**Tracked bomb disposal robot with a manipulator arm**

**Who needs it and why**
- Police and army bomb squads, who must lift, open, carry or tow away suspect objects from a safe distance.
- We build to order for single squads, about 30 a year. They keep a robot for many years and repair it themselves, with ordinary tools.
- It is a premium product: capability and reliability come before cost.

**Handling**
- Lift 100 kg close in (350 mm ahead of the tracks) and 20 kg at full reach, at least 1,600 mm ahead.
- Bear 1,000 N downward at the gripper.
- Grip at heights up to 2.5 m.
- Grip objects up to 250 mm wide with 500 N, and turn them without limit.
- Work all round the vehicle without driving.
- Carry three of the squad's tools, each on a foot 40 x 10 mm.

**Driving**
- At most 685 mm wide over the tracks, for doors and aisles.
- At most 1,450 mm long over the tracks, for stair landings.
- At most 375 kg.
- 2.5 km/h on the level; short flights of stairs and ramps up to 35°.
- Tow with 3,000 N for short spells.

**Control and supply**
- The operator sees ahead, behind, the whole scene and the gripper.
- Radio control, and a line of at least 150 m where radio is forbidden.
- 24 V on board; two hours of mixed work.
- Charged indoors without unloading the energy store, ventilated to EN 62485.
- One stop button halts every motion without relying on software.

**Environment**
- Rain, mud and dust, −20 to +40 °C.
- Stones will get into the tracks.

The designer's answer:

**1. What sizes the machine**

Three cases rule: the arm's moment, the pull of the tracks and the width. I rate the arm on a straight line from 100 kg at 400 mm ahead of the tracks to 20 kg at 1,820 mm. The shoulder stands 279 mm behind the track's nose, so the payload's moment peaks in between: 69 kg × 9.81 × 1.23 m = 830 N·m. With the arm's own weight I estimate 1,240 N·m, still to be tested.

**2. Sharing out 685 mm**

Two tracks 110 wide, centred 285.5 from the middle, make 681, or 683 when both have slid 1 mm outward on their wheels. At 114 they would use the whole width, and pass it by 2 once they slid. Between them goes a hull 400 wide, with 376 inside. That takes two rows of batteries, 336 together.

Four 12 V, 70 Ah lead-gel blocks give 24 V and 140 Ah. Lithium would save roughly 60 kg. The model has lead because it is sealed, easy to replace and useful ballast: about the front wheels the blocks hold back 88 × 9.81 × 0.54 = 466 N·m, against 100 × 9.81 × 0.66 = 647 N·m from the heavy load. The price is the mass target, so lead can't stay.

For charging, EN 62485 asks 28 × 0.05 × 12 cells × 8 mA/Ah × 0.14 = 18.8 cm². Two vents in the stern and two in the hatch give 20 in and 20 out.

**3. Tracks that a squad can mend**

A moulded rubber band is quieter, but needs its own mould and is replaced whole. I use a bought 12B-1 chain with 74 steel shoes a side, each held by one screw and a locating pip.
- A quarter of the weight on a shoe's wing gives 1,013 N × 28 mm / (25.5 × 4²/6) = 417 MPa, so the shoes are hardened 42CrMo4.
- The sprocket has 48 teeth and a pitch radius of 146 mm. Its hub's screws are countersunk, since button heads would reach 684.8 mm across the robot. Towing takes 1,500 N × 0.146 = 219 N·m a side. The 1,000 W drives give 160 rated and 265 peak, so towing is for short spells.
- Peak pull is 1,820 N a side; the chain breaks at 29 kN.
- Four sprung wheels a side start to give at 480 N and lift 12°. The rear two press on die springs, the front two on struts.
- The idler recoils by up to 6 mm when a stone goes through. Its screws move it up to 22 mm forward as the chain wears.

**4. An arm that is short when it lifts and long when it reaches**

Held level, a fixed forearm long enough for full reach would carry 100 kg at 850 mm from the elbow: 834 N·m, beyond the 586 N·m average rating of the elbow's reducer. A telescope of 390 mm stroke brings this down to 100 × 9.81 × 0.46 = 451 N·m, or about 577 with the forearm's weight.

The links are 810 and 460 mm, and the jaw tips reach 491 mm beyond the wrist. The inner tube slides in two acetal bushes, 126 mm from middle to middle. With 20 kg fully out, the rear one carries 196 N × 0.91 / 0.126 = 1,420 N from the payload. Play is 0.55 mm. At −20 °C acetal shrinks more than aluminium by about 0.35 mm over 100, so it still slides.

**5. Joints: what each needs and has**

| Joint | Needs, N·m | Rated, N·m | Brake holds, N·m |
|---|---|---|---|
| Shoulder | 1,240 | 1,300 | 12 × 171 = 2,052 |
| Elbow | 577 | 585 | 6 × 160 = 960 |
| Wrist tilt, 20 kg level | 96 | 200 | 2 × 160 = 320 |
| Turret, 10° cross slope | about 265 | 380 | in the gearmotor |

- **Shoulder.** Reducer, encoder and brake are 109 mm long; an 80 mm motor in line would stand about 45 mm out of the turret's cheek. It therefore sits beside them and drives by belt. At 8°/s the joint needs 1,300 × 0.14 = 182 W; the motor has 350.
- **Clutches.** Shoulder, elbow and telescope have friction clutches, slipping at 540 N × 2 faces × 0.3 × 15 mm = 4.9 N·m. At shoulder and elbow the brakes sit on the reducers' inputs, so neither belt nor clutch holds the arm up.
- **Flanges.** At the outputs of shoulder and elbow, class 12.9 screws carry the torque by friction, about 1,480 N·m at the shoulder by estimate. Dowels bedded in compound back them up to the 1,600 peak. The beds absorb the scatter of bought hole patterns.
- **Telescope.** A self-locking Tr20x4 screw gives 1,800 N.

**6. A gripper that stays shut**

A Tr12x3 screw draws a yoke, which swings two parallelograms; the pads stay parallel and open to 300 mm. The weakest point is fully closed: 7,800 N × 0.084 = 655 N a pad before friction. The screw locks itself. A slip ring lets the roll axis turn endlessly.

**7. Cables through moving joints**

The supply twists along the turret's axis between ties 385 mm apart, for ±205°. It crosses the shoulder in a conduit and passes through the hollow elbow. A rolling loop follows the telescope. Two plug pairs part the wrist from the forearm.

The stop button has two contacts. One opens the main contactor; the other removes the permit line, which turns off the bridges and closes the brakes in hardware. The second also drops a relay in the fibre drum, which feeds the winder apart from the media converter; on the converter's supply the winder would run on. Cameras and link stay on.

**8. Making thirty a year**
- **Hull and turret:** laser-cut 6061 plate and folded 5052 sheet, welded. Drive and bearing seats are cut after welding, when distortion is over.
- **Arm, housings, gripper:** milled from plate, the gripper in 7075.
- **Wheels, hubs, wrist barrel, the hook's bar:** turned.
- **Shoes:** 4,440 a year justify a progressive die; their rubber pads are vulcanised on.
- **Flat gaskets:** cut from EPDM sheet; flat joints need only a continuous land.
- **Camera yoke:** sintered nylon with threaded inserts.
- **Bought:** motors, reducers, slewing ring, chain, bearings, springs, cameras, radio, and a drum with 200 m of fibre.

**9. Assembly and service**
1. Weld, machine and paint the hull.
2. Fit drives, suspension and tensioners, then wheels and tracks.
3. Fit batteries and electrics; dowel on the deck with the slewing ring; fit the rear hatch and the hood.
4. Set the clutches on the bench. Fit the turret with its drives, then the upper arm and elbow.
5. Bolt on the right forearm half, lay in the telescope, and later close it with the left half.
6. Build and wire the wrist on the bench, plug it in, then add gripper and cameras.
7. Prove the stop circuit, close the covers.

A shoe comes off alone. The rear hatch, under the hood, opens the battery bay; the front two batteries slide back from under the deck once the rear two are out. The nose plate opens the controller's bay.

**10. Check against the brief**

| Target | Verdict |
|---|---|
| Width 685 mm | Met: 681, or 683 with both tracks slid outward |
| Length 1,450 mm | Met: 1,300, or 1,322 with a worn chain |
| Mass 375 kg | **Missed**: estimated at 413; the batteries are 88 |
| 100 kg close in | Joint torques within their ratings by estimate, the elbow's by only 8 N·m; lift to be tested |
| 20 kg at full reach | Reach met: load point 1,820 mm ahead; torques within their ratings by estimate, the shoulder's by 60 N·m at worst, to be measured |
| 1,000 N at the gripper | **Missed** at full reach: 1,000 × 2.10 = 2,100 N·m, above the shoulder brake's 2,052. Only close in, with the gripper pointing nearly straight down; to be tested, and the buyer asked whether that will do; if not, shoulder, elbow and wrist need larger reducers and brakes, and tipping has to be worked out for it |
| Height 2.5 m | Met: 2,860 |
| Grip 250 mm, 500 N, endless turning | Opening 300 and turning met; force to be tested |
| All-round work | Slewing met: ±205°; the loads allowed to the side have to be worked out |
| Three tools | Met: the grooves are 40.5 x 10.3; at 40 x 10 only feet made under size would go in |
| 2.5 km/h | Met: 3.0 |
| 35° slope, stairs | 2,320 N needed, 2,200 rated, 3,640 peak, so for short spells; tipping to be worked out, then tested with the grip, on stairs too |
| Tow 3,000 N | Drive met; needs a friction of 0.74 on the ground, or 0.82 at 375 kg, to be tested; if the pads grip less, their rubber must change |
| Four views | Met: four cameras |
| Radio and 150 m line | Line met: 200 m; radio range to be tested |
| 24 V, two hours | Voltage met; 140 Ah is 70 A nominal, but lead-gel gives only about two thirds of that over two hours; mean draw to be worked out, then tested |
| Charging in place, EN 62485 vents | Met: socket in the stern; 20 cm² against 18.8 |
| Hardware stop | Met in the circuit for tracks, arm, mast and the fibre drum's winder, and proved on each robot |
| Rain, dust, cold, stones | To be tested |
| Cost | Not costed |
| Years of use, own repairs | Most joints are screwed; wear life, and repair of the glued ones, to be worked out |

Weak spots, all still open:
- 100 kg must hang from a gripper that points nearly straight down; held level it asks 432 N·m of the wrist. At a friction of 0.5 the pads hold only about 60 kg, or 30 with a margin of two, so heavier loads must hang by a handle or sling from a bought hook, which isn't in the model yet. It is to come in the box on a steel bar, whose ends, 13.5 thick, sit in the jaws' holes while the jaws close on its shoulders: 490 N × 11.5 mm / (π × 13.5³/32) = 23 MPa at the ends' roots.
- The elbow has hardly any torque in reserve, so its 577 N·m must be measured when the lift is tested; above 585 it needs a larger reducer.
- With 20 kg at full reach sideways the robot tips at about 8°, by estimate. The middle of the load line is worse: 69 × 9.81 × 1.10 = 745 N·m about the track's edge, where 20 kg at full reach gives 387.
- The arm's motors sit in closed rooms to keep rain out, so their temperature limits long spells. Work it out for two hours' mixed work; if it is too high, they need a better path for heat to the walls.

**11. What comes next**

The model below lacks these changes. All of them hold up its release.
1. Fit a slope sensor and a load limiter that reads joint angles and motor currents, and blocks moves that would tip the robot or overload the wrist. Its limits have to be worked out; they cost reach to the side.
2. Change to lithium iron phosphate batteries of 140 Ah, heated so that they can take the tracks' braking current in frost: 413 − 60 = 353 kg, to be weighed. Against tipping sideways that takes away 60 × 9.81 × 0.34 = 200 N·m, so work out tipping and ballast anew first; even ballasted to 375 kg, towing needs a friction of 0.82.
3. Add the hook and its bar.

design.py (build123d, millimetres) builds the pieces and their assembly, and ends with product, the parts list, where each made piece names the folder of its shop programs. Its other words: bodies: what moves as one, the first standing still; joins: how the copies of a body hold; joints: a tree, each at 0 in the pose drawn; stops: copies that meet at the end of a range; loops: pins that close a linkage; couples: gears, screws, belts and cables; springs: their two ends; order: each copy with the way it comes from, and how far; show: about six seconds of the product at work; yearly: how many are made in a year; spec: the ratings, loads, sizes and flows of such a product; drives: what moves each axis; tools: tool points with their payload; harnesses: wires and cables with their ends, holds and runs, cut to length. Part 1 of 6:

FILE: design.py
"""X runs forward from the sprocket axle, y to the robot's left, z up from the floor.
Plates are drawn as seen from the right side and are z thick; round pieces stand on z."""
import math
from collections import defaultdict
from functools import cache

from build123d import *


X, Y, Z = Vector(1, 0, 0), Vector(0, 1, 0), Vector(0, 0, 1)
FOOT = (Align.CENTER, Align.CENTER, Align.MIN)
CUT = Mode.SUBTRACT

# Metric screws: coarse pitch, clearance hole, counterbore, hexagon key, heads
PITCH = {3: 0.5, 4: 0.7, 5: 0.8, 6: 1, 8: 1.25, 10: 1.5, 12: 1.75, 14: 2, 16: 2}
CLEAR = {3: 3.4, 4: 4.5, 5: 5.5, 6: 6.6, 8: 9, 10: 11}
SINK = {3: 6.5, 4: 8, 5: 9.5, 6: 11, 8: 15, 10: 18}
KEY = {3: 2.5, 4: 3, 5: 4, 6: 5, 8: 6, 10: 8}
CAP_HEAD = {3: 5.5, 4: 7, 5: 8.5, 6: 10, 8: 13, 10: 16}
BUTTON_HEAD = {3: 5.7, 4: 7.6, 5: 9.5, 6: 10.5, 8: 14}


def polar(radius, angle, centre=(0, 0)):
    return centre[0] + radius * math.cos(math.radians(angle)), centre[1] + radius * math.sin(math.radians(angle))


def heading(a, b):
    return math.degrees(math.atan2(b[1] - a[1], b[0] - a[0]))


def bolt_circle(across, count, start=0, centre=(0, 0)):
    return [polar(across / 2, start + 360 * k / count, centre) for k in range(count)]


def grid(xs, ys, centre=(0, 0)):
    return [(centre[0] + x, centre[1] + y) for x in xs for y in ys]


def both(size):
    return -size, size


def moved(points, by):
    return [(x + by[0], y + by[1]) for x, y in points]


def turned(points, angle, to=(0, 0)):
    return [polar(math.hypot(*p), heading((0, 0), p) + angle, to) for p in points]


def at_z(points, z):
    return [(a, b, z) for a, b in points]


def at_y(points, y):
    return [(a, y, b) for a, b in points]


def at_x(points, x):
    return [(x, a, b) for a, b in points]


# ================================================================ sizes

SEAL_T, SEAL_GAP = 1, 0.8  # flat gaskets between machined faces, free and screwed down
DOWELS = {5: 16, 6: 24, 8: 20, 16: 26}  # diameter and length; they stand half in each of two flanges
DOWEL_SLIP, PALM_SLIP = 0.03, 0.05  # a pin that is pressed into one piece slips into the next, whose reamer is this much over size
DOWEL_BED = 0.3  # a link's holes are this much wider than a reducer's dowels, which are bedded in them

# Hull
HULL_Y, SIDE_T, BELLY_T, BELLY_R = 200, 12, 5, 7
INSIDE_Y = HULL_Y - SIDE_T
STERN, BOW, KEEL, GUNWALE, NOSE_SEAM = -95, 1025, 95, 386.5, 230
GASKET_T, GASKET_GAP, NOSE_LAP = 2, 1.5, 20  # the hull's gaskets, free and screwed down
HATCH_T, DECK_T, DECK_REAR, DECK_FRONT = 8, 15, 498, 855
COVER_Z, STEM = GUNWALE + GASKET_GAP, BOW - BELLY_T - GASKET_GAP
BELLY = [(STERN, GUNWALE), (STERN, 150, BELLY_R), (-40, KEEL, BELLY_R), (945, KEEL, BELLY_R), (STEM, 178, BELLY_R), (STEM, NOSE_SEAM + NOSE_LAP)]
NOSE = [(BOW, NOSE_SEAM), (BOW, 275, BELLY_R), (995, 335, BELLY_R), (934, COVER_Z + BELLY_T, BELLY_R), (DECK_FRONT + 0.5, COVER_Z + BELLY_T)]
NOSE_LEGS = [heading(a, b) for a, b in zip(NOSE, NOSE[1:])]
NOSE_SCREWS = [(polar(along, NOSE_LEGS[k], NOSE[k]), polar(1, NOSE_LEGS[k] - 90)) for k, along in ((0, 10), (1, 33), (2, 42), (3, 19), (3, 49))]  # place, and way out
HATCH_Z, DECK_Z = COVER_Z + HATCH_T, COVER_Z + DECK_T
EDGE_Y = HULL_Y - SIDE_T / 2
COVER_Y = HULL_Y + 4
HATCH_SCREWS, DECK_SCREWS = (-70, 20, 270, 380, 470), (530, 605, 680, 755, 825)
BEAM_W, BEAM_T, BEAM_PITCH = 36, 15, 10
BEAM_SCREWS = [(x + d, GUNWALE - BEAM_T / 2) for x in (DECK_REAR, DECK_FRONT) for d in both(BEAM_PITCH)]
LUG_AT, LUG_SCREWS = grid([824], both(165)), grid(both(21), [0])
REAR_LUG_Y = 150
TURRET_X = 640
DECK_DOWELS = grid([TURRET_X], both(EDGE_Y))

# Running gear
TRACK_Y, TRACK_W, SHOE_L, SHOE_T, PAD_T = 285.5, 110, 34, 4, 9
CHAIN_PITCH, CHAIN_LINKS, ROLLER_D, CHAIN_PLATE, CHAIN_RISE, TOP_PLATE = 19.05, 148, 12.07, 16.13, 11, (20, 44)  # ISO 606 12B-1, with a top plate on each outer link
HORN_ROOT, HORN_Y, HORN_H, HORN_R, HORN_RELIEF = 10, (11, 22), 28, 8, 5
SHOE_SHIFT = 1.5  # toward its horns, which then clear the next shoe, so that any one shoe comes off
SPROCKET, SPROCKET_TEETH, SPROCKET_TIP, RING_T = (0, 183), 48, 302, 10
SPROCKET_R = CHAIN_PITCH / 2 / math.sin(math.pi / SPROCKET_TEETH)
RING_Z, HUB_FLOOR, HUB_FACE = TRACK_Y - HULL_Y - RING_T / 2, 122, 138
HUB_SCREWS = bolt_circle(80, 12, 15)
RING_SCREWS, DRIVE_SCREWS, DRIVE_SPIGOT = bolt_circle(200, 8), bolt_circle(148, 6), 110
WHEEL_D, WHEEL_W, RETURN_D, TREAD_W = 180, 94, 100, 24
TYRE_T, RIB_GAP = 6, 2
WHEEL_Z = PAD_T + SHOE_T + WHEEL_D / 2
WHEELS = [(246 + 209 * k, WHEEL_Z) for k in range(4)]  # the front one at full lift clears the idler at full recoil
IDLER, RETURN_ROLLER = (1026.2, 249), (420, 289.5)  # the idler stands where a new chain is taut
WHEEL_BEARINGS = (2, 73)
ARM_AXLE, ARM_TIP, ARM_T, ARM_Y, ARM_LIFT = (105, -72), (-60, 84), 15, HULL_Y + 2, 12
PIVOTS = moved(WHEELS, (-ARM_AXLE[0], -ARM_AXLE[1]))
AXLE_Y, WHEEL_Y = ARM_Y + ARM_T, TRACK_Y - WHEEL_W / 2
SHOE_HOLE, PIP_Y, PIP_D, PIP_HOLE = 8, 15, 5, 5.2  # a threaded collar on each top plate centres its shoe, and a pip keeps it square
CAP_BARB, CAP_NECK, LOCK_T = 47.7, 4, 3.4
WHEEL_SEAT = 46.98  # N7 for the 6204 bearings
BUSH_SEAT, BOSS_R, BOSS_L, EYE_R, BUSH_FLANGE = 34, 24, 29, 20, ARM_Y - HULL_Y
# The rear arms are drawn along their spring seats, on which their upper edges land at full lift; the bell cranks along their length
ARM_SLANT, CRANK_SLANT = heading((0, 0), ARM_AXLE) - math.degrees(math.asin((BOSS_R - EYE_R) / math.hypot(*ARM_AXLE))) + ARM_LIFT, -45
SPRING_X, SPRING_L, SPRING_NOTCH, BUFFER_T, BUFFER_SUNK, BUFFER_SCREWS = 65, 71.5, 44, 36, 13, grid((66, 84, 102), [50])
SPRING_PAD, SPRING_Y = BOSS_R - SPRING_L, HULL_Y + BUFFER_T / 2
STRUT_POSTS = [polar(42, 45, pivot) for pivot in PIVOTS[1:3]]
ROLLER_SCREWS = grid(both(30), [0])
GUIDE, GUIDE_L, GUIDE_T, GUIDE_SCREWS = (965, IDLER[1]), 166, 32, grid(range(-154, -49, 26), both(40))
RODS, ADJUSTERS = (grid(both(z), [GUIDE_T / 2]) for z in (20, 40))
ROD_L, ROD_SEAT, ROD_BUSH, ROD_BUSH_L, ROD_WIPER, ROD_WIPER_L, REAR_BUSH_DEPTH = 190, 26, 23, 25, 26, 4, 60
CARRIER_REAR, EAR_REAR, EAR_FRONT = -49, 59, 72  # from the idler's axis
TENSION_L, TENSION_STROKE, SPRING_NUT_T, ADJUSTER_L, ADJUSTER_DEPTH = 56.5, 6, 10, 170, 39
SPRING_D, SPRING_WIRE, SPRING_GUIDE = 31, (7.1, 5.4), 16  # ISO 10243 red, for a hole of 32 and a rod of 16
NUT_D, NUT_FLATS, NUT_COLLAR = 25, 22, 3
MOTOR_FLAT, MOTOR_STUDS = 38, (-70, -94)  # the track motor's terminals lie within its barrel, so that it passes its seat

# Hood and tool magazine
HOOD_T, HOOD_REAR, HOOD_FRONT = 3, -30, 298
HOOD = [(HOOD_FRONT, HATCH_Z), (HOOD_FRONT, 520, 6), (220, 634, 60), (115, 634, 60), (HOOD_REAR, 535, 6), (HOOD_REAR, HATCH_Z)]
HOOD_SCREWS = grid((71, 212), [421])
STOP_BOX, STOP_WALL, FIBRE_PORT = (54, 48, 44), 4, (40, 462)
STOP_BUTTON = (-HULL_Y - (STOP_BOX[2] - STOP_WALL) / 2, 436)
MAGAZINE, MAGAZINE_SLOPE, MAGAZINE_L, MAGAZINE_T = (-158, 494), 43, 305, 6
CRADLES, CRADLE_SCREWS, BRACKET_Y, BRACKET_T, BRACKET_SCREWS = grid([190], (-140, 0, 140)), grid(both(60), [0]), 70, 10, (135, 250)
CRADLE, CRADLE_FLOOR, KEEPER_T, KEEPER_SCREWS, DETENT = (190, 60, 20), 9.7, 3, grid((-70, 0, 80), both(25)), (78, 0)

# Inside the hull
BATTERY, BATTERIES, BATTERY_POSTS = (260, 168, 212), grid((204, 464), both(84)), grid(both(95), [0])
TRAY_T, CLAMP_POSTS, CLAMP_T, BATTERY_PAD, SHOULDER_L = 2, grid((60, 608), [0]), 8, 6, 16
TRAY = [(-174, 55), (-174, 0, 3), (174, 0, 3), (174, 55)]
BATTERY_Z = KEEL + BELLY_T + TRAY_T
BATTERY_TOP = BATTERY_Z + BATTERY[2]
CLAMP_Z = BATTERY_TOP + BATTERY_PAD * 2 / 3
CLAMP_TOP = CLAMP_Z + CLAMP_T
SHELF_T, POWER_Z, CONTROL_Z = 6, 252, 270
AMPLIFIERS, AMPLIFIER_SCREWS, AMPLIFIER_STUDS = grid([-28], both(118)), grid(both(48), both(44)), grid(both(30), both(24))
CONTACTOR, CONTACTOR_SCREWS, CONTACTOR_STUDS = (-40, 0), grid([0], both(36)), grid(both(16), [0])
PRECHARGE, PRECHARGE_SCREWS = (-2, -48), [(-9.15, -9.9), (9.15, 9.9)]
AMPLIFIER_MOUTH, AMPLIFIER_SOCKET = 47, 30
FUSES = {"Main fuse": (200, 0), "Arm fuse": (330, 0), "Control fuse": (460, 0), "Charge fuse": (200, -44)}
FUSE_SCREWS, FUSE_STUDS = grid(both(48), [0]), grid(both(25), [0])
ISOLATOR, CHARGE_SOCKET, PANEL_SCREWS = (45, 348), (-45, 348), grid(both(24), both(24))
DRUM, DRUM_SCREWS, HATCH_PORT = (150, FIBRE_PORT[0]), grid(both(70), both(62)), (130, -120)
DRUM_Z, DRUM_HALF, LEVEL_WIND = 122, 36, (-72, 26)
HATCH_VENTS, STERN_VENTS, VENT_HOLE = grid([-60], both(95)), grid(both(38), [284]), 40.5  # 20 cm2 out and 20 in, for charging to EN 62485
MAIN_BOARD, MAIN_BOARD_SIZE, MAIN_BOARD_HOLES = (845, -50), (170, 110), grid((-80, 0, 80), both(50))
TRUNK_FOOT, TRUNK_HEAD, TRUNK_OFFSET = 190, 575, 10  # ties at both ends of the turret cable's twist
ARM_PLUG = (775, 55, CONTROL_Z + 10)  # the trunk parts from the arm's supply here
BOARD_T, POST_H = 1.6, 8

TURRET_RANGE, SHOULDER_RANGE, ELBOW_RANGE, TELESCOPE_RANGE, TILT_RANGE, CAMERA_RANGE = (-205, 205), (-85, 144), (-110, 110), (0, 390), (-95, 120), (-90, 90)
TURRET_POSE, SHOULDER_POSE, ELBOW_POSE, TELESCOPE_POSE, TILT_POSE, CAMERA_POSE = 3, 26.5, -25, 106, 91.5, 31.5
SHOULDER, UPPER_ARM, FOREARM = (210, 711), 810, 460
ELBOW_OFFSET = 24  # the elbow's reducer sets the forearm out by this, and the wrist's sets the gripper back, clear of the outer tube

# Turret, with x from its axis
FLOOR_Z, FLOOR_T, TURRET_Y, TURRET_REAR, TURRET_FRONT, ROOF_Z, ROOF_SEAM, SKIN_T = 440, 15, 206, -178, 135, 620, -104, 4
FLOOR_TOP = FLOOR_Z + FLOOR_T
CHEEK_Y, CHEEK_T, RIM_T, RIM_W, FRONT_T, BARREL_R = -52, 15, 10, 20, 10, 80
CHEEK_IN = CHEEK_Y - CHEEK_T
CHEEK_W = TURRET_Y - RIM_T + CHEEK_IN
CHEEK_KNEE, CHEEK_CROWN, CHIN_Z = (TURRET_REAR, 669), (-104, 769), SHOULDER[1] - BARREL_R
CROWN_SLOPE = heading(CHEEK_CROWN, SHOULDER) + math.degrees(math.asin(BARREL_R / math.dist(CHEEK_CROWN, SHOULDER)))
BROW = (SHOULDER[0] + BARREL_R, CHEEK_CROWN[1] + (SHOULDER[0] + BARREL_R - CHEEK_CROWN[0]) * math.tan(math.radians(CROWN_SLOPE)))
CHEEK = [(BROW[0], CHIN_Z, BARREL_R - SKIN_T), (*BROW, BARREL_R - SKIN_T), (*CHEEK_CROWN, 6), (*CHEEK_KNEE, 6)]
CHEEK_WALL = [(TURRET_FRONT - FRONT_T, CHIN_Z), *CHEEK, (TURRET_REAR, FLOOR_TOP)]
TURRET_BACK = [(ROOF_SEAM, ROOF_Z), (TURRET_REAR, ROOF_Z, 5), (TURRET_REAR, FLOOR_TOP)]
LID_SEAT, LID_R, LEDGE_W, LEDGE_T, RIB_T, RIB_FOOT = ROOF_Z - SKIN_T, 5, 12, 10, 15, 592  # the lid's seat
LID_Y, LID_Z, RIB_REAR, RIB_FRONT = TURRET_Y + SEAL_GAP + SKIN_T, ROOF_Z + SEAL_GAP, ROOF_SEAM - RIB_T / 2, ROOF_SEAM + RIB_T / 2
TURRET_LID = [(LID_Y, FLOOR_Z), (LID_Y, LID_Z, LID_R), (CHEEK_Y + 0.5, LID_Z)]
RIM_SCREWS = [(-169, 643), (-169, 546), (126, 545), (126, 637), (-99, 760), (50, 771), *[polar(BARREL_R - 9, a, SHOULDER) for a in (-50, 12, 92)]]
SKIRT_SCREWS = grid((-166, -21, 124), [FLOOR_Z + FLOOR_T / 2])
LID_SCREWS, LID_SIDE_SCREW = grid([TURRET_FRONT - FRONT_T / 2], (-25, 75, 170)), (TURRET_FRONT - FRONT_T / 2, 570)
LEDGE_SCREWS, GUSSET_SCREWS = grid((-85, 50), [CHEEK_Y + 7]), grid((-164, -122), [RIB_FOOT + 9])
REAR_BOX, REAR_BOX_Y, BOX_T = [(TURRET_REAR, 609), (-288, 594, 4), (-288, 474, 4), (TURRET_REAR, 457)], (-44, 120), 3
REAR_BOX_WALL = [(p[0] - 0.5, *p[1:]) for p in REAR_BOX]
INNER_PILOT, OUTER_PILOT, PILOT_DEPTH, INNER_RING_H, TRUNK_WAY = 220, 264, 2, 27, 40
SLEW_INNER_SCREWS, SLEW_OUTER_SCREWS = bolt_circle(201, 12, 15), bolt_circle(244, 12, 15)
SLEW_MODULE, SLEW_TEETH, PINION_TEETH, SLEW_FACE, SLEW_BACKLASH = 2.5, 70, 20, 30, 0.08
CASE_DOWELS, OUTPUT_DOWELS, ELBOW_DOWELS = bolt_circle(130, 4), bolt_circle(80, 4), [polar(72, a) for a in (*both(18), *both(90))]
PINION_ANGLE, PINION_Z = 180 - 2 * 360 / SLEW_TEETH, DECK_Z + 1
PINION_AT, SLEW_MOTOR_SCREWS, SLEW_SPIGOT = polar(SLEW_MODULE * (SLEW_TEETH - PINION_TEETH) / 2, PINION_ANGLE), grid(both(28), both(42)), 56
FRONT_CAMERA, FRONT_CAMERA_SCREWS = (40, 570), grid(both(72), both(16)) + grid(both(24), both(32))
FRONT_WINDOW, FRONT_FLANGE, GASKET_X = (*both(61), *both(26), 7), (*both(80), *both(38), 6), TURRET_FRONT + SEAL_GAP
RADIO, RADIO_SCREWS = (-136, 586), grid(both(45), both(28))
OPTION_SCREW, CLINCH_HOLE, STRAP_EYE = (85, 668), 10.5, (-172, 492)
REAR_CAMERA, CAMERA_SOCKET = (96, -140), (168, -140)  # along the crown, and y
RISER, RISER_Y, RISER_PORT = [(-116, ROOF_Z), (-116, 720, 4), (-170, 700, 4), (-170, ROOF_Z)], (120, 200), (-139, 160)
RISER_SLOPE = heading(RISER[2], RISER[1])
CONDUIT_FOOT, CONDUIT_WAY = Vector(*at_y([polar(28, RISER_SLOPE, RISER[2])], RISER_PORT[1])), Vector(*at_y([polar(1, RISER_SLOPE + 90)], 0))
AXIS_BOARD_SIZE, AXIS_BOARD_HOLES, TURRET_BOARD = (120, 96), grid(both(55), both(43)), (0, 528)

# Belt drives with slip clutches, HTD 5M
BELT_PITCH, CLUTCH_TEETH, SHOULDER_TEETH, ELBOW_TEETH, SCREW_TEETH = 5, 28, 70, 40, 24
BELT_W, PULLEY_W, NARROW_BELT_W, NARROW_PULLEY_W = 15, 19, 9, 14  # the narrow ones drive the telescope
BELT_Z = (PULLEY_W - BELT_W) / 2
HUB_Z, PULLEY_Z = 10, 16  # from the motor's face
HUB_L, HUB_THREAD, HUB_FLATS, LINING_T, DISC_SPRINGS = 47, 31, 21, 2, 4
TURNED_ROUND = 2 * HUB_Z + HUB_L  # at shoulder and elbow the clutch's nut faces the motor
OUTBOARD_Z = TURNED_ROUND - PULLEY_Z - PULLEY_W
MOTOR_L, MOTOR_PLATE_T, MOTOR_SCREWS, MOTOR_PLATE_SCREWS = 80, 8, bolt_circle(80, 4), bolt_circle(124, 3, 60)
SHOULDER_MOTOR, SHOULDER_SPIGOT, SHOULDER_CASE_SCREWS, SHOULDER_SCREWS = (-63, 675), 114, bolt_circle(132, 12, 15), bolt_circle(80, 8, 22.5)
CASE_L, CASE_ENCODER_L, CASE_BRAKE_L, ELBOW_BRAKE_L, PLATE_FLAT, TIE_POST_L = 83, 7, 19, 16, 50, 90

# Upper arm, with x from the shoulder and z from its left face
UPPER_LEFT, UPPER_T, UPPER_FLOOR, ARM_COVER_T = 40, 88, 12, 3
UPPER_ENDS = [(0, 0, 84), (UPPER_ARM, 0, 74)]
ARM_SCREW_X, ARM_SCREW_Y = [UPPER_ARM - 81.5 * k for k in range(10)], 42
ARM_SCREWS = grid(ARM_SCREW_X[:-1], both(ARM_SCREW_Y)) + [(UPPER_ARM + ARM_SCREW_Y, 0), (ARM_SCREW_X[-1] + 8, -ARM_SCREW_Y)]
CAN_SCREWS, CAN_L, ARM_GLAND, CLEAT_AT, CLEAT_SCREWS = bolt_circle(159, 12, 15), 160, 160, 290, grid(both(20), [0])
CLUTCH_BORE, PINION_BORE = 12.03, 24.03  # keyed, with room for retaining compound
CLUTCH_FLATS, BELT_SETTING = 18, 2  # the motors slide that far either way to tension their belts
MOTOR_SEAT, FOOT_WALL, ELBOW_SEAT, ENCODER_SEAT = 19, 70, 26, 62
ELBOW_D, ELBOW_FLANGE, ELBOW_SPIGOT, ELBOW_COLLAR = 160, 32, 120, 48  # a strain wave unit of size 40, and the collar that backs its flange
ELBOW_CASE_SCREWS, ELBOW_SCREWS = [polar(72, a) for a in range(-144, 145, 36)], bolt_circle(80, 8, 22.5)
HEAD_SCREWS, HEAD_GAP = grid((21, 29), [0]), 0.5  # encoder read head

# Forearm, with x from the elbow
HOUSING_Y, HALF_T, RIGHT_FLOOR, LEFT_FLOOR = 45, 70, 11, 6
TUBE_Y = HOUSING_Y + HALF_T
NOSE_END, OUTER_END, OUTER_H = 291, 402, 64
HOUSING = [(NOSE_END, -OUTER_H), (NOSE_END, OUTER_H), (132, OUTER_H, 12), (65, 175, 5), (-277, 175, 5), (-277, 49, 5), (-204, -OUTER_H, 5)]
HOUSING_ROOM = [(228, -53, 11), (228, 53, 11), (125, 53, 12), (58, 163, 12), (-265, 163, 12), (-265, 52, 12), (-197, -53, 12)]
HOUSING_SCREWS = [(-268, 166.5), (-100, 169), (55, 169), (150, 58.5), (200, -58.5), (-60, -58.5), (-190, -58.5), (-271, 60)]
HOUSING_DOWELS = [(-271, 110), (120, -58.5)]
TUBE_W, TUBE_H, TUBE_WALL, TUBE_R, TUBE_L, HEAD_HALF, HEAD_REAR = 90, 100, 5, 8, 563, 50, -57
RAW_TUBE, RAW_WALL, RAW_R, TUBE_SEAT_R = (92, 102), 6.5, 12, 6  # the extrusion, before its faces and end seats are milled
BUSH_W, BUSH_H, BUSH_L, BUSH_R, REAR_BUSH, FRONT_BUSH = 104, 114, 40, 12, 232, 358
BUSH_PLAY = 0.55  # on the tube; most of it goes as the acetal shrinks in frost
BUSH_PIN = 20  # to the right of the tube's middle
OUTER_SCREWS = grid(both(61), both(42))
BULKHEAD_X, BULKHEAD_T, BULKHEAD_SCREWS = -197, 15, (20, 150)
LEAD_SCREW, TELESCOPE_MOTOR, SCREW_END, SCREW_LEAD = (100, 20), (142.5, 116), 270, 4
THRUST_SCREWS, NUT_SCREWS, TELESCOPE_MOTOR_SCREWS = bolt_circle(43, 3, 30), bolt_circle(38, 4, 45), bolt_circle(58, 4, 45)
NUT_BLOCK_L, NUT_BLOCK_SCREWS = 44, (20, 35)
FOREARM_BOARDS, TIE_POST = grid((-128, -3), [108]), (78, 62)
ACCESS_PLUG, VENT, GREASE_PLUG, GREASE_NIPPLE = (-97, -22), (85, 128), (-100, LEAD_SCREW[1]), 352
TOP_COVER, TOP_COVER_SIZE, TOP_COVER_SCREWS = (-53, 78), (122, 54, 3), grid(both(52), both(18))
CABLE_TUBE_WALL, JAW_NUT_SEAT, SCREW_ENCODER_SEAT, SCREW_RING_R = 1.5, 18.03, 10, 15
SLOPE = heading(HOUSING[3], HOUSING[2])
PANEL_T, PANEL_LAMP, PANEL_SOCKETS, SOCKET_PANEL_SCREWS = 2, (32, 88), grid((62, 94), [88]), grid((22, 106), (60, 106))  # down the housing's slope, and y

# Wrist head, with x from the tilt axis
HEAD_RIGHT, HEAD_LEFT, HEAD_SPIGOT, HEAD_ROOM, TILT_SPIGOT = 108, 212, 20, 140, 88
HEAD_COVER_SCREWS, HEAD_TOP_SCREWS, HEAD_SIDE_SCREWS = grid((HEAD_REAR + 7, 43), both(43)), (92, 120), both(25)
TILT_SCREWS, TILT_DOWELS, SADDLE_SCREWS, SADDLE_Y, SADDLE_T = bolt_circle(42, 6), bolt_circle(42, 3, 30), grid(both(21), both(62)), 48, 15
TILT_CASE_SCREWS, TILT_CASE_DOWELS, HEAD_PORT = bolt_circle(100, 4, 30) + bolt_circle(100, 4, 60), bolt_circle(100, 2, 45), (141, 28)
SPLINE_D, SPLINE_L, SPLINE_PILOT, PILOT_L, CUP_D, CUP_END, CUP_FLOOR, CUP_SCREWS = 110, 20, 90, 3, 81.5, 36, 3.2, bolt_circle(40, 8)  # a strain wave set of size 32

# Wrist cylinder and gripper, with z from the tilt axis toward the jaws
WRIST_D, WRIST_REAR, BARREL_REAR, BARREL_SEAM, BARREL_END, WRIST_END, WRIST_SCREWS = 110, -140, -100, -11, 110, 126, bolt_circle(97, 4, 45)
ROLL_SEAT, ROLL_BEARINGS, ROLL_MOTOR_SCREWS, SLIP_RING_Z = -30, (60, 97), bolt_circle(72, 4, 45), 10
SPINDLE_FLATS = 13.9  # they slide into the slip coupling's 14
PALM_Z, PALM_WALL, PALM_END, PALM_GAP, PALM_T = 148, 160, 268, 24, 12
PALM = [(78, PALM_Z, 6), (107, 161, 6), (107, 180, 6), (54, PALM_END, 6)]
PALM_SCREWS = grid((-72, -55, 55, 72), [154]) + grid(both(14), [261])
ADAPTER_T, SPINDLE_SCREWS, JAW_MOTOR_SCREWS, JAW_SPIGOT, JAW_GEAR_L = 8, bolt_circle(63, 4, 45), bolt_circle(36, 4, 45), 26, 64
ADAPTER_Z, ADAPTER_SCREWS, ADAPTER_DOWELS, CAMERA_PLUG = PALM_Z - ADAPTER_T, grid(both(63.5), (-5, 17)), bolt_circle(63, 2), (0, 26)
INNER_PIVOT, OUTER_PIVOT, FINGER_L, FINGER_T, FINGER_POSE, PAD_INSET, JAW_OPENING = (52, 199), (90, 176), 160, 23.8, 7, 15.5, 300
CRANK_L, CRANK_SQUARE, JAW_LEAD, TONGUE_T, FORK_DEPTH, JAW_W, JAW_L = 30, 16, 3, 12, 32, 40, 132
JAW_PIVOTS = [(0, 0), (OUTER_PIVOT[0] - INNER_PIVOT[0], OUTER_PIVOT[1] - INNER_PIVOT[1])]
PALM_PINS = [(side * x, z) for x, z in (INNER_PIVOT, OUTER_PIVOT) for side in both(1)]
GRIP_CAMERA_SCREWS = grid([0], (172, 232))
CAMERA_SPIGOT, CAMERA_SPIGOT_Z, CAMERA_SEAL_Z = 12, PALM_Z - 6, PALM_Z - 3.5  # the camera's socket lies in a spigot with an O-ring

# Camera mast, with z from the housing's top
MAST, PAN_SCREWS, PAN_H, POST_SCREWS, POST_TOP, YOKE_SCREWS = (-175, 85, HOUSING[3][1] + SEAL_GAP), grid(both(33), both(22)), 46, bolt_circle(56, 4), 108, bolt_circle(31, 4, 45)
CAMERA_Z, YOKE_GAP, YOKE_ARM, YOKE_BASE, YOKE_PORT, NOD_SCREWS = 248, 38, 15, 40, 26, bolt_circle(46, 3, 90)
INSERT_D, INSERT_L = 5.6, 8.1  # the hole, and the root of the insert's 6.3 knurl, which melts into its wall


# ================================================================ pieces
# ---------------------------------------------------------------- features


def seat(point, axis=Z, x=None):
    """A place whose z lies along the axis."""
    axis = Vector(axis).normalized()
    return Location(Plane(point, x or (X if abs(axis.X) < 1e-6 else Y), axis))


def level(z):
    return Plane.XY.offset(z)


def outline(corners):
    """A face through corners (x, y), or (x, y, radius) where they are rounded."""
    ends, edges = [], []
    for before, corner, after in zip([corners[-1], *corners], corners, [*corners[1:], corners[0]]):
        point = Vector(*corner[:2])
        if len(corner) == 2:
            ends.append((point, point))
            continue
        a, b = ((Vector(*other[:2]) - point).normalized() for other in (before, after))
        half = math.acos(a.dot(b)) / 2
        reach = corner[2] / math.tan(half)
        crown = point + (a + b).normalized() * corner[2] * (1 / math.sin(half) - 1)
        ends.append((point + a * reach, point + b * reach))
        edges.append(Edge.make_three_point_arc(ends[-1][0], crown, ends[-1][1]))
    edges += [Edge.make_line(a[1], b[0]) for a, b in zip(ends, [*ends[1:], ends[0]]) if (a[1] - b[0]).length > 1e-6]
    face = Face(Wire(edges))
    return face if face.normal_at().Z > 0 else -face


def window(x0, x1, y0, y1, radius=0):
    return outline([(x, y, radius)[: 3 if radius else 2] for x, y in ((x0, y0), (x1, y0), (x1, y1), (x0, y1))])


def wraps(wheels):
    """Where a band that runs anticlockwise round the wheels (x, y, radius) meets and leaves each, in degrees."""
    leaves = [heading(a, b) - math.degrees(math.acos((a[2] - b[2]) / math.dist(a[:2], b[:2]))) for a, b in zip(wheels, [*wheels[1:], wheels[0]])]
    return [(meets, meets + (leave - meets) % 360) for meets, leave in zip([leaves[-1], *leaves], leaves)]


def band(wheels, more=0):
    """The face inside a band round the wheels: a lever, a link, a belt."""
    arcs = [[Vector(*polar(w[2] + more, angle, w)) for angle in (a, (a + b) / 2, b)] for w, (a, b) in zip(wheels, wraps(wheels))]
    lines = [Edge.make_line(a[2], b[0]) for a, b in zip(arcs, [*arcs[1:], arcs[0]])]
    return Face(Wire([edge for arc, line in zip(arcs, lines) for edge in (Edge.make_three_point_arc(*arc), line)]))


def sheet_faces(path, thickness):
    """Both faces of a bent sheet that lies to the left of the path; a corner is (x, y, inside radius)."""
    ways = [heading(a, b) for a, b in zip(path, path[1:])]
    near, far = [], []
    for point, before, after in zip(path, [ways[0], *ways], [*ways, ways[-1]]):
        turn = (after - before + 180) % 360 - 180
        other = polar(thickness / math.cos(math.radians(turn / 2)), before + turn / 2 + 90, point)
        near.append((*point[:2], point[2] + thickness * (turn > 0)) if turn else point[:2])
        far.append((*other, point[2] + thickness * (turn < 0)) if turn else other)
    return near, far


def bent_section(path, thickness):
    near, far = sheet_faces(path, thickness)
    return outline(near + far[::-1])


def disc(across):
    return Face(Wire.make_circle(across / 2))


def half_section(*steps):
    """A turned piece's half section through (diameter, z), or (diameter, z, chamfer)."""
    points, corners = [Vector(s[0] / 2, 0, s[1]) for s in steps], []
    for k, step in enumerate(steps):
        neighbours = points[k - 1], points[(k + 1) % len(points)]
        corners += [points[k] + (p - points[k]).normalized() * step[2] for p in neighbours] if len(step) > 2 else [points[k]]
    return Face(Wire.make_polygon(corners))


def pad(face, z0, z1, mode=Mode.ADD):
    extrude(face.moved(Location((0, 0, z0))), z1 - z0, Z, mode=mode)


def pocket(face, z0, z1):
    pad(face, z0, z1, CUT)


def boss(points, way, across, length, mode=Mode.ADD):
    with Locations(*[seat(p, way) for p in points]):
        Cylinder(across / 2, length, align=FOOT, mode=mode)


def drill(points, way, across, depth):
    boss(points, way, across, depth, CUT)


def lead_in(points, way, across, size=0.5):
    with Locations(*[seat(p, way) for p in points]):
        Cone(across / 2 + size, across / 2 - 0.5, size + 0.5, align=FOOT, mode=CUT)


def tap(points, way, size, depth):
    """Blind threads, drilled three pitches deeper."""
    drill(points, way, size - PITCH[size], depth + 3 * PITCH[size])
    drill(points, way, size, depth)


def counterbore(points, way, size, depth, sunk):
    drill(points, way, CLEAR[size], depth)
    drill(points, way, SINK[size], sunk)


def countersink(points, way, size, depth):
    drill(points, way, CLEAR[size], depth)
    lead_in(points, way, CLEAR[size], (2.24 * size - CLEAR[size]) / 2)  # ISO 10642 head


def dowel_holes(points, way, across, over=0):
    drill(points, way, across + over, DOWELS[across] / 2 + 1)  # H7


def dowel_beds(points, way, across):
    drill(points, way, across + DOWEL_BED, DOWELS[across] / 2 + 1)


def flats(across, z0, z1):
    with Locations(*at_z(grid([0], both(across / 2 + 10)), z0)):
        Box(2 * across, 20, z1 - z0, align=FOOT, mode=CUT)


def hex_socket(across, top, depth):
    with BuildSketch(level(top)) as socket:
        RegularPolygon(across / 2, 6, major_radius=False)
    extrude(socket.sketch, -depth, mode=CUT)


def key(shaft, width, z0, z1, mode=Mode.ADD):
    """A DIN 6885 key on the +x side of a shaft, or its way in a hub."""
    pad(window(0, shaft / 2 + (width / 2 - 0.2 if mode == CUT else width / 2 - 0.5), *both(width / 2)), z0, z1, mode)


def two_keys(shaft, width, z0, z1, mode=Mode.ADD):
    pad(window(*both(shaft / 2 + (width / 2 - 0.2 if mode == CUT else width / 2 - 0.5)), *both(width / 2)), z0, z1, mode)


def gear_outline(module, teeth, backlash, below=1.25, above=1):
    """Involute teeth of 20 degrees, one of them on +x; they reach that many modules below and above the pitch circle."""
    pitch, pressure = module * teeth / 2, math.radians(20)
    base, root, tip = pitch * math.cos(pressure), pitch - below * module, pitch + above * module

    def half(radius):
        rolled = math.acos(min(base / radius, 1))
        return math.degrees((math.pi * module / 2 - backlash) / 2 / pitch + math.tan(pressure) - pressure - math.tan(rolled) + rolled)

    radii, edges = [max(base, root) + (tip - max(base, root)) * k / 2 for k in range(3)], []
    for angle in [360 * k / teeth for k in range(teeth)]:
        for side in both(1):
            edges.append(Edge.make_three_point_arc(*[polar(r, angle + side * half(r)) for r in radii]))
            if root < base:
                edges.append(Edge.make_line(*[polar(r, angle + side * half(r)) for r in (root, base)]))
        edges.append(Edge.make_three_point_arc(*[polar(tip, angle + k * half(tip)) for k in (-1, 0, 1)]))
        edges.append(Edge.make_three_point_arc(*[polar(root, angle + turn) for turn in (half(root), 180 / teeth, 360 / teeth - half(root))]))
    return Face(Wire(edges))


# ---------------------------------------------------------------- standard parts


def make_cap_screw(size, length):
    with BuildPart() as part:
        revolve(half_section((0, -length), (size, -length, 0.4), (size, 0), (CAP_HEAD[size], 0), (CAP_HEAD[size], size, size / 10), (0, size)), Axis.Z)
        hex_socket(KEY[size], size, 0.55 * size)
    return part.part


def make_button_screw(size, length):
    head, high = BUTTON_HEAD[size], 0.55 * size
    with BuildPart() as part:
        with BuildSketch(Plane.XZ):
            with BuildLine():
                Polyline((0.4 * size, high), (0, high), (0, -length), (size / 2, -length), (size / 2, 0), (head / 2, 0), (head / 2, 0.15 * high))
                RadiusArc((0.4 * size, high), (head / 2, 0.15 * high), 0.6 * head)
            make_face()
        revolve(axis=Axis.Z)
        hex_socket(0.6 * size, high, 0.6 * high)
    return part.part


def make_flat_screw(size, length):
    with BuildPart() as part:
        revolve(half_section((0, -length), (size, -length, 0.4), (size, -0.62 * size), (2.24 * size, 0), (0, 0)), Axis.Z)
        hex_socket(0.6 * size, 0, 0.45 * size)
    return part.part


def make_hex_screw(size, length, across, high):
    with BuildPart() as part:
        with BuildSketch():
            RegularPolygon(across / 2, 6, major_radius=False)
        extrude(amount=high)
        revolve(half_section((0, -length), (size, -length, 0.8), (size, 0), (0, 0)), Axis.Z)
    return part.part


def make_nut(size, across, high):
    with BuildPart() as part:
        with BuildSketch():
            RegularPolygon(across / 2, 6, major_radius=False)
            Circle(size / 2, mode=CUT)
        extrude(amount=high)
    return part.part


def make_ring(bore, outside, high):
    """Washers, bearing rings and seals."""
    with BuildPart() as part:
        revolve(half_section((bore, 0), (outside, 0), (outside, high), (bore, high)), Axis.Z)
    return part.part


def make_end_cap(across, high):
    with BuildPart() as part:
        revolve(half_section((across - 3, 0), (across, 0, 0.4), (across, high), (0, high), (0, high - 1.5), (across - 3, high - 1.5)), Axis.Z)
    return part.part


def make_dowel(across, length):
    with BuildPart() as part:
        revolve(half_section((0, 0), (across, 0, across / 10), (across, length, across / 10), (0, length)), Axis.Z)
    return part.part


def make_die_spring(outside, wire, length, coils):
    """ISO 10243: flat wire, with ground ends."""
    with BuildPart() as part:
        with BuildLine():
            path = Helix(length / coils, length, (outside - wire[0]) / 2)
        with BuildSketch(Plane(path @ 0, X, path % 0)):
            RectangleRounded(*wire, 1)
        sweep(is_frenet=True)
        Box(2 * outside, 2 * outside, length, align=FOOT, mode=Mode.INTERSECT)
    return part.part


def make_o_ring(bore, cord):
    with BuildPart() as part:
        Torus((bore + cord) / 2, cord / 2)
    return part.part


def make_gasket(outside, openings, screws, size, thickness=SEAL_T):
    with BuildPart() as part:
        with BuildSketch():
            add(outside)
            add(openings, mode=CUT)
            with Locations(*screws):
                Circle(CLEAR[size] / 2, mode=CUT)
        extrude(amount=thickness)
    return part.part


# ---------------------------------------------------------------- hull


def outer_corners(path, thickness):
    return [(*p[:2], p[2] + thickness) if len(p) > 2 else p for p in path]


def inside_nose(depth):
    """The nose's line that far in, with the corners of its seat on the hull."""
    return [(*p[:2], BELLY_R - GASKET_GAP) if len(p) > 2 else p for p in sheet_faces(NOSE, depth)[1]]


def nose_holes(depth):
    for point, out in NOSE_SCREWS:
        drill([(*point, z) for z in both(EDGE_Y)], -Vector(out), CLEAR[6], depth)


def make_hull_side():
    with BuildPart() as part:
        with BuildSketch():
            add(outline(outer_corners(BELLY[:-1], BELLY_T) + inside_nose(BOW - STEM)[1:-1]))
            add(window(DECK_REAR, DECK_FRONT, GUNWALE, COVER_Z))  # the deck bears on this land, metal to metal
        extrude(amount=SIDE_T)
        drill(at_z([SPROCKET], 0), Z, DRIVE_SPIGOT, SIDE_T)  # H7
        drill(at_z(moved(DRIVE_SCREWS, SPROCKET), 0), Z, 10, SIDE_T)  # M10
        drill(at_z(PIVOTS + STRUT_POSTS, 0), Z, 17, SIDE_T)  # H7
        drill(at_z(BEAM_SCREWS, 0), Z, CLEAR[6], SIDE_T)
        drill(at_z(moved(GUIDE_SCREWS, GUIDE) + moved(ROLLER_SCREWS, RETURN_ROLLER), 0), Z, 6, SIDE_T)  # M6
        drill(at_z([p for pivot in PIVOTS[:2] for p in turned(BUFFER_SCREWS, ARM_SLANT, pivot)], 0), Z, 8, SIDE_T)  # M8
        tap(at_z(grid(HATCH_SCREWS, [GUNWALE]) + grid(DECK_SCREWS, [COVER_Z]), SIDE_T / 2), -Y, 6, 16)
        dowel_holes([(TURRET_X, COVER_Z, SIDE_T / 2)], -Y, 6)
        for point, out in NOSE_SCREWS:
            tap([Vector(*point, SIDE_T / 2) - Vector(out) * (BOW - STEM)], -Vector(out), 6, 12)
    return part.part


def make_belly_plate():
    with BuildPart() as part:
        extrude(bent_section(BELLY, BELLY_T), INSIDE_Y, both=True)
        for y, z in (ISOLATOR, CHARGE_SOCKET):
            drill([(STERN, z, -y)], X, 46, BELLY_T)
            drill(at_x(moved(PANEL_SCREWS, (z, -y)), STERN), X, 4, BELLY_T)  # M4
        drill([(STERN, z, y) for y, z in STERN_VENTS], X, VENT_HOLE, BELLY_T)
    return part.part


def make_nose_plate():
    with BuildPart() as part:
        extrude(bent_section(NOSE, BELLY_T), HULL_Y, both=True)
        nose_holes(BELLY_T)
    return part.part


def make_cross_beam():
    with BuildPart() as part:
        Box(BEAM_W, 2 * INSIDE_Y, BEAM_T, align=FOOT)
        for out in both(Y):
            tap(at_y(grid(both(BEAM_PITCH), [BEAM_T / 2]), out.Y * INSIDE_Y), -out, 6, 15)
    return part.part


def make_power_shelf():
    with BuildPart() as part:
        pad(window(STERN + BELLY_T, 35, *both(INSIDE_Y), 3), 0, SHELF_T)
        for x, y in grid(both(DRIVE_SCREWS[1][0]), both(INSIDE_Y)):  # clear of the gearboxes' screws
            pocket(window(x - 8, x + 8, y - 5, y + 5, 2), 0, SHELF_T)
        units = [p for a in AMPLIFIERS for p in moved(AMPLIFIER_SCREWS, a)] + moved(CONTACTOR_SCREWS, CONTACTOR)
        drill(at_z(units, 0), Z, 5, SHELF_T)  # M5
        drill(at_z(moved(PRECHARGE_SCREWS, PRECHARGE), 0), Z, 3, SHELF_T)  # M3
    return part.part


def make_control_shelf():
    with BuildPart() as part:
        pad(window(755, 935, *both(INSIDE_Y), 3), 0, SHELF_T)
        drill(at_z(moved(MAIN_BOARD_HOLES, MAIN_BOARD), 0), Z, 3, SHELF_T)  # M3
    return part.part


def make_battery_tray():
    with BuildPart() as part:
        with BuildSketch(Plane.YZ.offset(84)):
            add(bent_section(TRAY, TRAY_T))
        extrude(amount=500)
    return part.part


def make_clamp_post():
    high = CLAMP_TOP - SHOULDER_L - KEEL - BELLY_T
    with BuildPart() as part:
        Box(20, 40, high, align=FOOT)
        drill([(-10, TRUNK_OFFSET, TRUNK_FOOT - KEEL - BELLY_T)], X, 5, 20)  # M5
        tap([(0, 0, high)], -Z, 8, 20)
    return part.part


def make_battery_clamp():
    with BuildPart() as part:
        pad(window(CLAMP_POSTS[0][0] - 14, CLAMP_POSTS[1][0] + 14, -25, 25, 8), 0, CLAMP_T)
        pad(window(-60, 60, -18, 30, 8).moved(Pos(FUSES["Charge fuse"])), 0, CLAMP_T)
        drill(at_z(CLAMP_POSTS[:1], 0), Z, 10.5, CLAMP_T)
        pocket(band([(CLAMP_POSTS[1][0] + x, 0, 5.25) for x in (-2, 20)]), 0, CLAMP_T)  # it slides out from under the screw below the deck
        drill(at_z([p for fuse in FUSES.values() for p in moved(FUSE_SCREWS, fuse)], 0), Z, 5, CLAMP_T)  # M5
    return part.part

def make_battery_pad():
    with BuildPart() as part:
        pad(window(CLAMP_POSTS[0][0] + 20, CLAMP_POSTS[1][0] - 20, -25, 25, 3), -BATTERY_PAD, 0)
    return part.part


def make_post_pad():
    with BuildPart() as part:
        pad(window(-20, 20, -60, 60, 3), -BATTERY_PAD, 0)
    return part.part


def make_deck_gasket():
    side = [(STERN, HULL_Y, 1), (DECK_REAR, HULL_Y, 1), (DECK_REAR, INSIDE_Y), (DECK_REAR + BEAM_W / 2, INSIDE_Y, 1)]
    bay = window(STERN + 8, DECK_REAR - BEAM_W / 2, *both(INSIDE_Y), 3)
    return make_gasket(outline(side + [(x, -y, *r) for x, y, *r in side[::-1]]), [bay], grid(HATCH_SCREWS, both(EDGE_Y)), 6, GASKET_T)


def make_nose_seal():
    with BuildPart() as part:
        extrude(bent_section(inside_nose(BELLY_T + GASKET_GAP - GASKET_T), GASKET_T), HULL_Y, both=True)
        pocket(window(DECK_FRONT + BEAM_W / 2, BOW, NOSE_SEAM + NOSE_LAP, DECK_Z), *both(INSIDE_Y))
        pad(window(DECK_FRONT - BEAM_W / 2, NOSE[-1][0] + 1, GUNWALE, GUNWALE + GASKET_T), *both(INSIDE_Y))
        nose_holes(BELLY_T + GASKET_T)
    return part.part


def make_rear_hatch():
    with BuildPart() as part:
        pad(window(STERN, DECK_REAR - 0.5, *both(COVER_Y), 5), 0, HATCH_T)
        countersink(at_z(grid(HATCH_SCREWS, both(EDGE_Y)), HATCH_T), -Z, 6, HATCH_T)
        drill(at_z(moved(DRUM_SCREWS, DRUM), 0), Z, 6, HATCH_T)  # M6
        drill(at_z([HATCH_PORT], 0), Z, 24, HATCH_T)  # for the cable's sealing insert
        drill(at_z(HATCH_VENTS, 0), Z, VENT_HOLE, HATCH_T)
    return part.part


def make_battery_vent():
    with BuildPart() as part:
        revolve(half_section((36, -15), (40, -15), (40, 0), (50, 0), (50, 22, 3), (0, 22), (0, 19), (36, 19)), Axis.Z)
        for angle in range(0, 360, 60):
            drill([(0, 0, 10.5)], polar(1, angle), 15, 26)
    return part.part


def make_deck():
    with BuildPart() as part:
        pad(window(DECK_REAR + 0.5 - TURRET_X, DECK_FRONT - 0.5 - TURRET_X, *both(COVER_Y), 5), 0, DECK_T)
        drill([(0, 0, 0)], Z, TRUNK_WAY, DECK_T)
        pocket(disc(INNER_PILOT) - disc(166), DECK_T - PILOT_DEPTH, DECK_T)  # H8, centres the slewing ring
        counterbore(at_z(grid(DECK_SCREWS, both(EDGE_Y), (-TURRET_X, 0)), DECK_T), -Z, 6, DECK_T, 4)
        drill(at_z(SLEW_INNER_SCREWS, 0), Z, 8, DECK_T)  # M8
        drill(at_z(moved(DECK_DOWELS, (-TURRET_X, 0)), 0), Z, 6, DECK_T)  # H7
        drill(at_z([p for x, y in LUG_AT for p in moved(LUG_SCREWS, (x - TURRET_X, y))], 0), Z, 8, DECK_T)  # M8
    return part.part


def make_lashing_lug():
    with BuildPart() as part:
        with BuildSketch():
            RectangleRounded(62, 24, 5)
        extrude(amount=18)
        Box(20, 24, 9, align=FOOT, mode=CUT)
        counterbore(at_z(LUG_SCREWS, 18), -Z, 8, 18, 7)
    return part.part


def make_towing_eye():
    with BuildPart() as part:
        with BuildSketch():
            add(outline([(-42, 0), (-42, 44, 8), (-162, 44, 12), (-162, 14, 12), (-135, 0, 12)]))
            with Locations((-135, 24)):
                SlotOverall(30, 18, mode=CUT)
        extrude(amount=12)
    return part.part


def make_hood_rail():
    with BuildPart() as part:
        pad(window(45, 240, HATCH_Z, HATCH_Z + 40), 0, 15)
        drill(at_z(HOOD_SCREWS, 0), Z, 6, 15)  # M6
    return part.part


def make_hood():
    with BuildPart() as part:
        extrude(bent_section(HOOD, HOOD_T), HULL_Y - HOOD_T, both=True)
        drill([(HOOD_REAR, FIBRE_PORT[1], -FIBRE_PORT[0])], X, 14.2, HOOD_T)
    return part.part


def make_hood_side(right=False):
    with BuildPart() as part:
        pad(outline(outer_corners(HOOD, HOOD_T)), 0, HOOD_T)
        drill(at_z(HOOD_SCREWS, 0), Z, CLEAR[6], HOOD_T)
        if right:  # opens into the stop button's box
            pocket(window(STOP_WALL - STOP_BOX[0], -2 * STOP_WALL, *both(STOP_BOX[1] / 2 - STOP_WALL), 4).moved(Pos(HOOD_FRONT, STOP_BUTTON[1])), 0, HOOD_T)
    return part.part


def make_right_hood_side():
    return make_hood_side(right=True)


def make_stop_box():
    length, high, deep = STOP_BOX
    with BuildPart() as part:
        pad(window(-length, 0, *both(high / 2), 3), 0, deep)
        pocket(window(STOP_WALL - length, -STOP_WALL, *both(high / 2 - STOP_WALL), 5.5), 0, deep - STOP_WALL)
        drill([(0, 0, (deep - STOP_WALL) / 2)], -X, 22.5, STOP_WALL)  # IEC 60947 hole
    return part.part


FIBRE_LEGS, FIBRE_BEND, FIBRE_R = (50, 30), 28, 70
FIBRE_IN, FIBRE_WAY = Vector(HOOD_REAR + 8, *FIBRE_PORT), Vector(*at_y([polar(1, 180 - FIBRE_BEND)], 0))
FIBRE_KNEE = FIBRE_R * math.tan(math.radians(FIBRE_BEND / 2))
FIBRE_OUT = FIBRE_IN - X * (FIBRE_LEGS[0] + FIBRE_KNEE) + FIBRE_WAY * (FIBRE_KNEE + FIBRE_LEGS[1])


def make_fibre_guide():
    with BuildPart() as part:
        with BuildLine():
            first = Line((0, 0), (FIBRE_LEGS[0], 0))
            bend = JernArc(first @ 1, first % 1, FIBRE_R, FIBRE_BEND)
            PolarLine(bend @ 1, FIBRE_LEGS[1], FIBRE_BEND)
        with BuildSketch(Plane.YZ):
            Circle(7)
            Circle(5, mode=CUT)
        sweep()
    return part.part


def make_fibre_eyelet():
    with BuildPart() as part:
        with BuildSketch(Plane.XZ):
            with BuildLine():
                flare = JernArc((3, 0), (0, 1), 30, -30)  # the fibre's least bend radius
                Polyline(flare @ 1, (9, 15), (9, 0), (4.97, 0), (4.97, -8), (3, -8), (3, 0))
            make_face()
        revolve(axis=Axis.Z)
    return part.part


def on_magazine(along, under=0):
    return polar(under, MAGAZINE_SLOPE - 90, polar(along, MAGAZINE_SLOPE, MAGAZINE))


def make_magazine_bracket():
    on_hood = [polar(along, heading(HOOD[4], HOOD[3]), HOOD[4]) for along in (6, 122)]
    with BuildPart() as part:
        with BuildSketch():
            add(outline([*on_hood, (on_hood[1][0], 640, 10), on_magazine(268), on_magazine(95), (on_magazine(95)[0], on_hood[0][1], 4)]))
            add(outline([(-58, 552, 5), (-28, 552, 5), (-8, 570, 5), (-22, 586, 5)]), mode=CUT)
        extrude(amount=BRACKET_T)
        tap(at_z([on_magazine(s) for s in BRACKET_SCREWS], BRACKET_T / 2), (*polar(1, MAGAZINE_SLOPE - 90), 0), 5, 12)
    return part.part


def make_magazine_plate():
    with BuildPart() as part:
        with BuildSketch():
            add(window(0, MAGAZINE_L, -175, 175, 12))
            add([window(-20, 85, y - 40, y + 40, 15) for y in both(BRACKET_Y)], mode=CUT)
        extrude(amount=MAGAZINE_T)
        drill(at_z(grid(BRACKET_SCREWS, both(BRACKET_Y)), 0), Z, CLEAR[5], MAGAZINE_T)
        drill(at_z([p for c in CRADLES for p in moved(CRADLE_SCREWS, c)], 0), Z, 5, MAGAZINE_T)  # M5
        drill(at_z(moved(CRADLES, DETENT), 0), Z, CLEAR[8], MAGAZINE_T)
    return part.part


def make_tool_cradle():
    """A tool's foot, 40 x 10, slides down the groove under the keeper, and a ball springs up behind it."""
    with BuildPart() as part:
        with BuildSketch():
            RectangleRounded(*CRADLE[:2], 6)
        extrude(amount=CRADLE[2])
        pocket(window(-85, 120, *both(20.25), 12), CRADLE_FLOOR, CRADLE[2])  # 0.5 wider and 0.3 deeper than the foot
        countersink(at_z(CRADLE_SCREWS, CRADLE_FLOOR), -Z, 5, CRADLE_FLOOR)
        drill(at_z([DETENT], 0), Z, 8, CRADLE_FLOOR)  # M8
        tap(at_z(KEEPER_SCREWS, CRADLE[2]), -Z, 4, 10)
    return part.part


def make_tool_keeper():
    lip = [(-79, 14, 6), (80, 14, 10), (100, 20)]
    with BuildPart() as part:
        with BuildSketch():
            RectangleRounded(*CRADLE[:2], 6)
            add(outline(lip + [(x, -y, *r) for x, y, *r in lip[::-1]]), mode=CUT)
        extrude(amount=KEEPER_T)
        drill(at_z(KEEPER_SCREWS, 0), Z, CLEAR[4], KEEPER_T)
    return part.part


def make_ball_plunger():
    with BuildPart() as part:
        revolve(half_section((0, -16), (8, -16, 0.6), (8, 0, 0.6), (0, 0)), Axis.Z)
        with Locations((0, 0, -0.75)):
            Sphere(2.25)
        hex_socket(4, -13, 3)
    return part.part


# ---------------------------------------------------------------- running gear


@cache
def chain_pins():
    """The chain's pins in the side view, from the top of the sprocket on, rearward."""
    over_wheel = math.hypot(WHEEL_D / 2 - CHAIN_RISE, CHAIN_PITCH / 2)
    low = WHEEL_Z - WHEEL_D / 2 + CHAIN_RISE + over_wheel
    wheels = [(*SPROCKET, SPROCKET_R), (WHEELS[0][0] - 7, low, over_wheel), (WHEELS[-1][0] + 7, low, over_wheel), (*IDLER, over_wheel)]
    arcs, legs = wraps(wheels), []
    for wheel, (a, b), other, (c, _) in zip(wheels, arcs, [*wheels[1:], wheels[0]], [*arcs[1:], arcs[0]]):
        legs.append(Edge.make_three_point_arc(*[polar(wheel[2], t, wheel) for t in (a, (a + b) / 2, b)]))
        legs.append(Edge.make_line(polar(wheel[2], b, wheel), polar(other[2], c, other)))
    seated, tooth = SPROCKET_TEETH // 2, 2 * math.pi * SPROCKET_R / SPROCKET_TEETH
    free = (sum(leg.length for leg in legs) - seated * tooth) / (CHAIN_LINKS - seated)
    pins = []
    for k in range(CHAIN_LINKS):
        along = min(k, seated) * tooth + max(k - seated, 0) * free
        for leg in legs:
            if 0 <= along < leg.length:
                pins.append(tuple(leg @ (along / leg.length))[:2])
            along -= leg.length
    return pins


def chain_links(first):
    """Middle and heading of every other link: 0 for the outer ones, 1 for the inner ones."""
    pins = [*chain_pins(), chain_pins()[0]]
    return [(((a[0] + b[0]) / 2, (a[1] + b[1]) / 2), heading(a, b)) for a, b in zip(pins[first::2], pins[first + 1 :: 2])]


def make_track_chain():
    inner, outer = ([Location(middle, angle) for middle, angle in chain_links(k)] for k in (1, 0))
    with BuildPart() as inner_link:
        with BuildSketch(level(5.85), level(-7.7)):
            SlotCenterToCenter(CHAIN_PITCH, CHAIN_PLATE)
        extrude(amount=1.85)
        boss(at_z(grid(both(CHAIN_PITCH / 2), [0]), -6), Z, ROLLER_D, 12)
    with BuildPart() as outer_link:
        pad(outline([(-14, 7), (14, 7), (17, 0), (13, -CHAIN_RISE), (-13, -CHAIN_RISE), (-17, 0)]), -10, 10)
        pad(window(*both(TOP_PLATE[0] / 2), -CHAIN_RISE, -6.5), *both(TOP_PLATE[1] / 2))
        pocket(window(-20, 20, -6.5, 10), -7.6, 7.6)
        boss([(0, -CHAIN_RISE, 0)], -Y, SHOE_HOLE - 0.2, SHOE_T - 0.5)
        drill([(0, 0, 0)], -Y, 6, CHAIN_RISE + SHOE_T)
        with BuildSketch(Plane.XZ.offset(CHAIN_RISE)), Locations((0, -PIP_Y)):
            Circle(PIP_D / 2)
        extrude(amount=SHOE_T - 0.5)
    with BuildPart() as part:
        add([inner_link.part.moved(p) for p in inner] + [outer_link.part.moved(p) for p in outer], clean=False)
    return part.part


def make_track_shoe():
    """The horns are folded from one edge, so that the tyres' paths and the wings stay whole.

    A quarter of the robot's weight, 50 from the middle, bends a wing with 420 MPa; a horn bears 1100 N sideways at its tip.
    """
    with BuildPart() as part:
        with BuildSketch():
            with Locations((SHOE_SHIFT, 0)):
                Rectangle(SHOE_L, TRACK_W)
            Circle(SHOE_HOLE / 2, mode=CUT)
            with Locations((0, PIP_Y)):
                Circle(PIP_HOLE / 2, mode=CUT)
            add(window(HORN_ROOT, SHOE_L, *both(HORN_Y[1] + HORN_RELIEF), 2), mode=CUT)
        extrude(amount=SHOE_T)
        back = HORN_ROOT + HORN_R + SHOE_T
        with BuildSketch(Plane.XZ.offset(HORN_Y[0]), Plane.XZ.offset(-HORN_Y[1])):
            add(bent_section([(HORN_ROOT - 2, 0), (back, 0, HORN_R), (back, SHOE_T + HORN_H)], SHOE_T))
        extrude(amount=HORN_Y[1] - HORN_Y[0])
    return part.part


def make_track_pad():
    with BuildPart() as part:
        with BuildSketch(), Locations((SHOE_SHIFT, 0)):
            RectangleRounded(28, TRACK_W - 2, 4)
        extrude(amount=-PAD_T, taper=12)
        with Locations((0, 0, -PAD_T)):
            Cone(6.5, 6, PAD_T, align=FOOT, mode=CUT)
    return part.part


def make_sprocket_ring():
    with BuildSketch() as gap:
        add(band([(SPROCKET_R, 0, 6.2), (SPROCKET_R + 8, 0, 9)]))
    with BuildPart() as part:
        with BuildSketch():
            Circle(SPROCKET_TIP / 2)
            Circle(88.15, mode=CUT)
            with PolarLocations(0, SPROCKET_TEETH, heading(SPROCKET, chain_pins()[0])):
                add(gap.sketch, mode=CUT)
        extrude(amount=RING_T)
        drill(at_z(RING_SCREWS, 0), Z, CLEAR[8], RING_T)
    return part.part
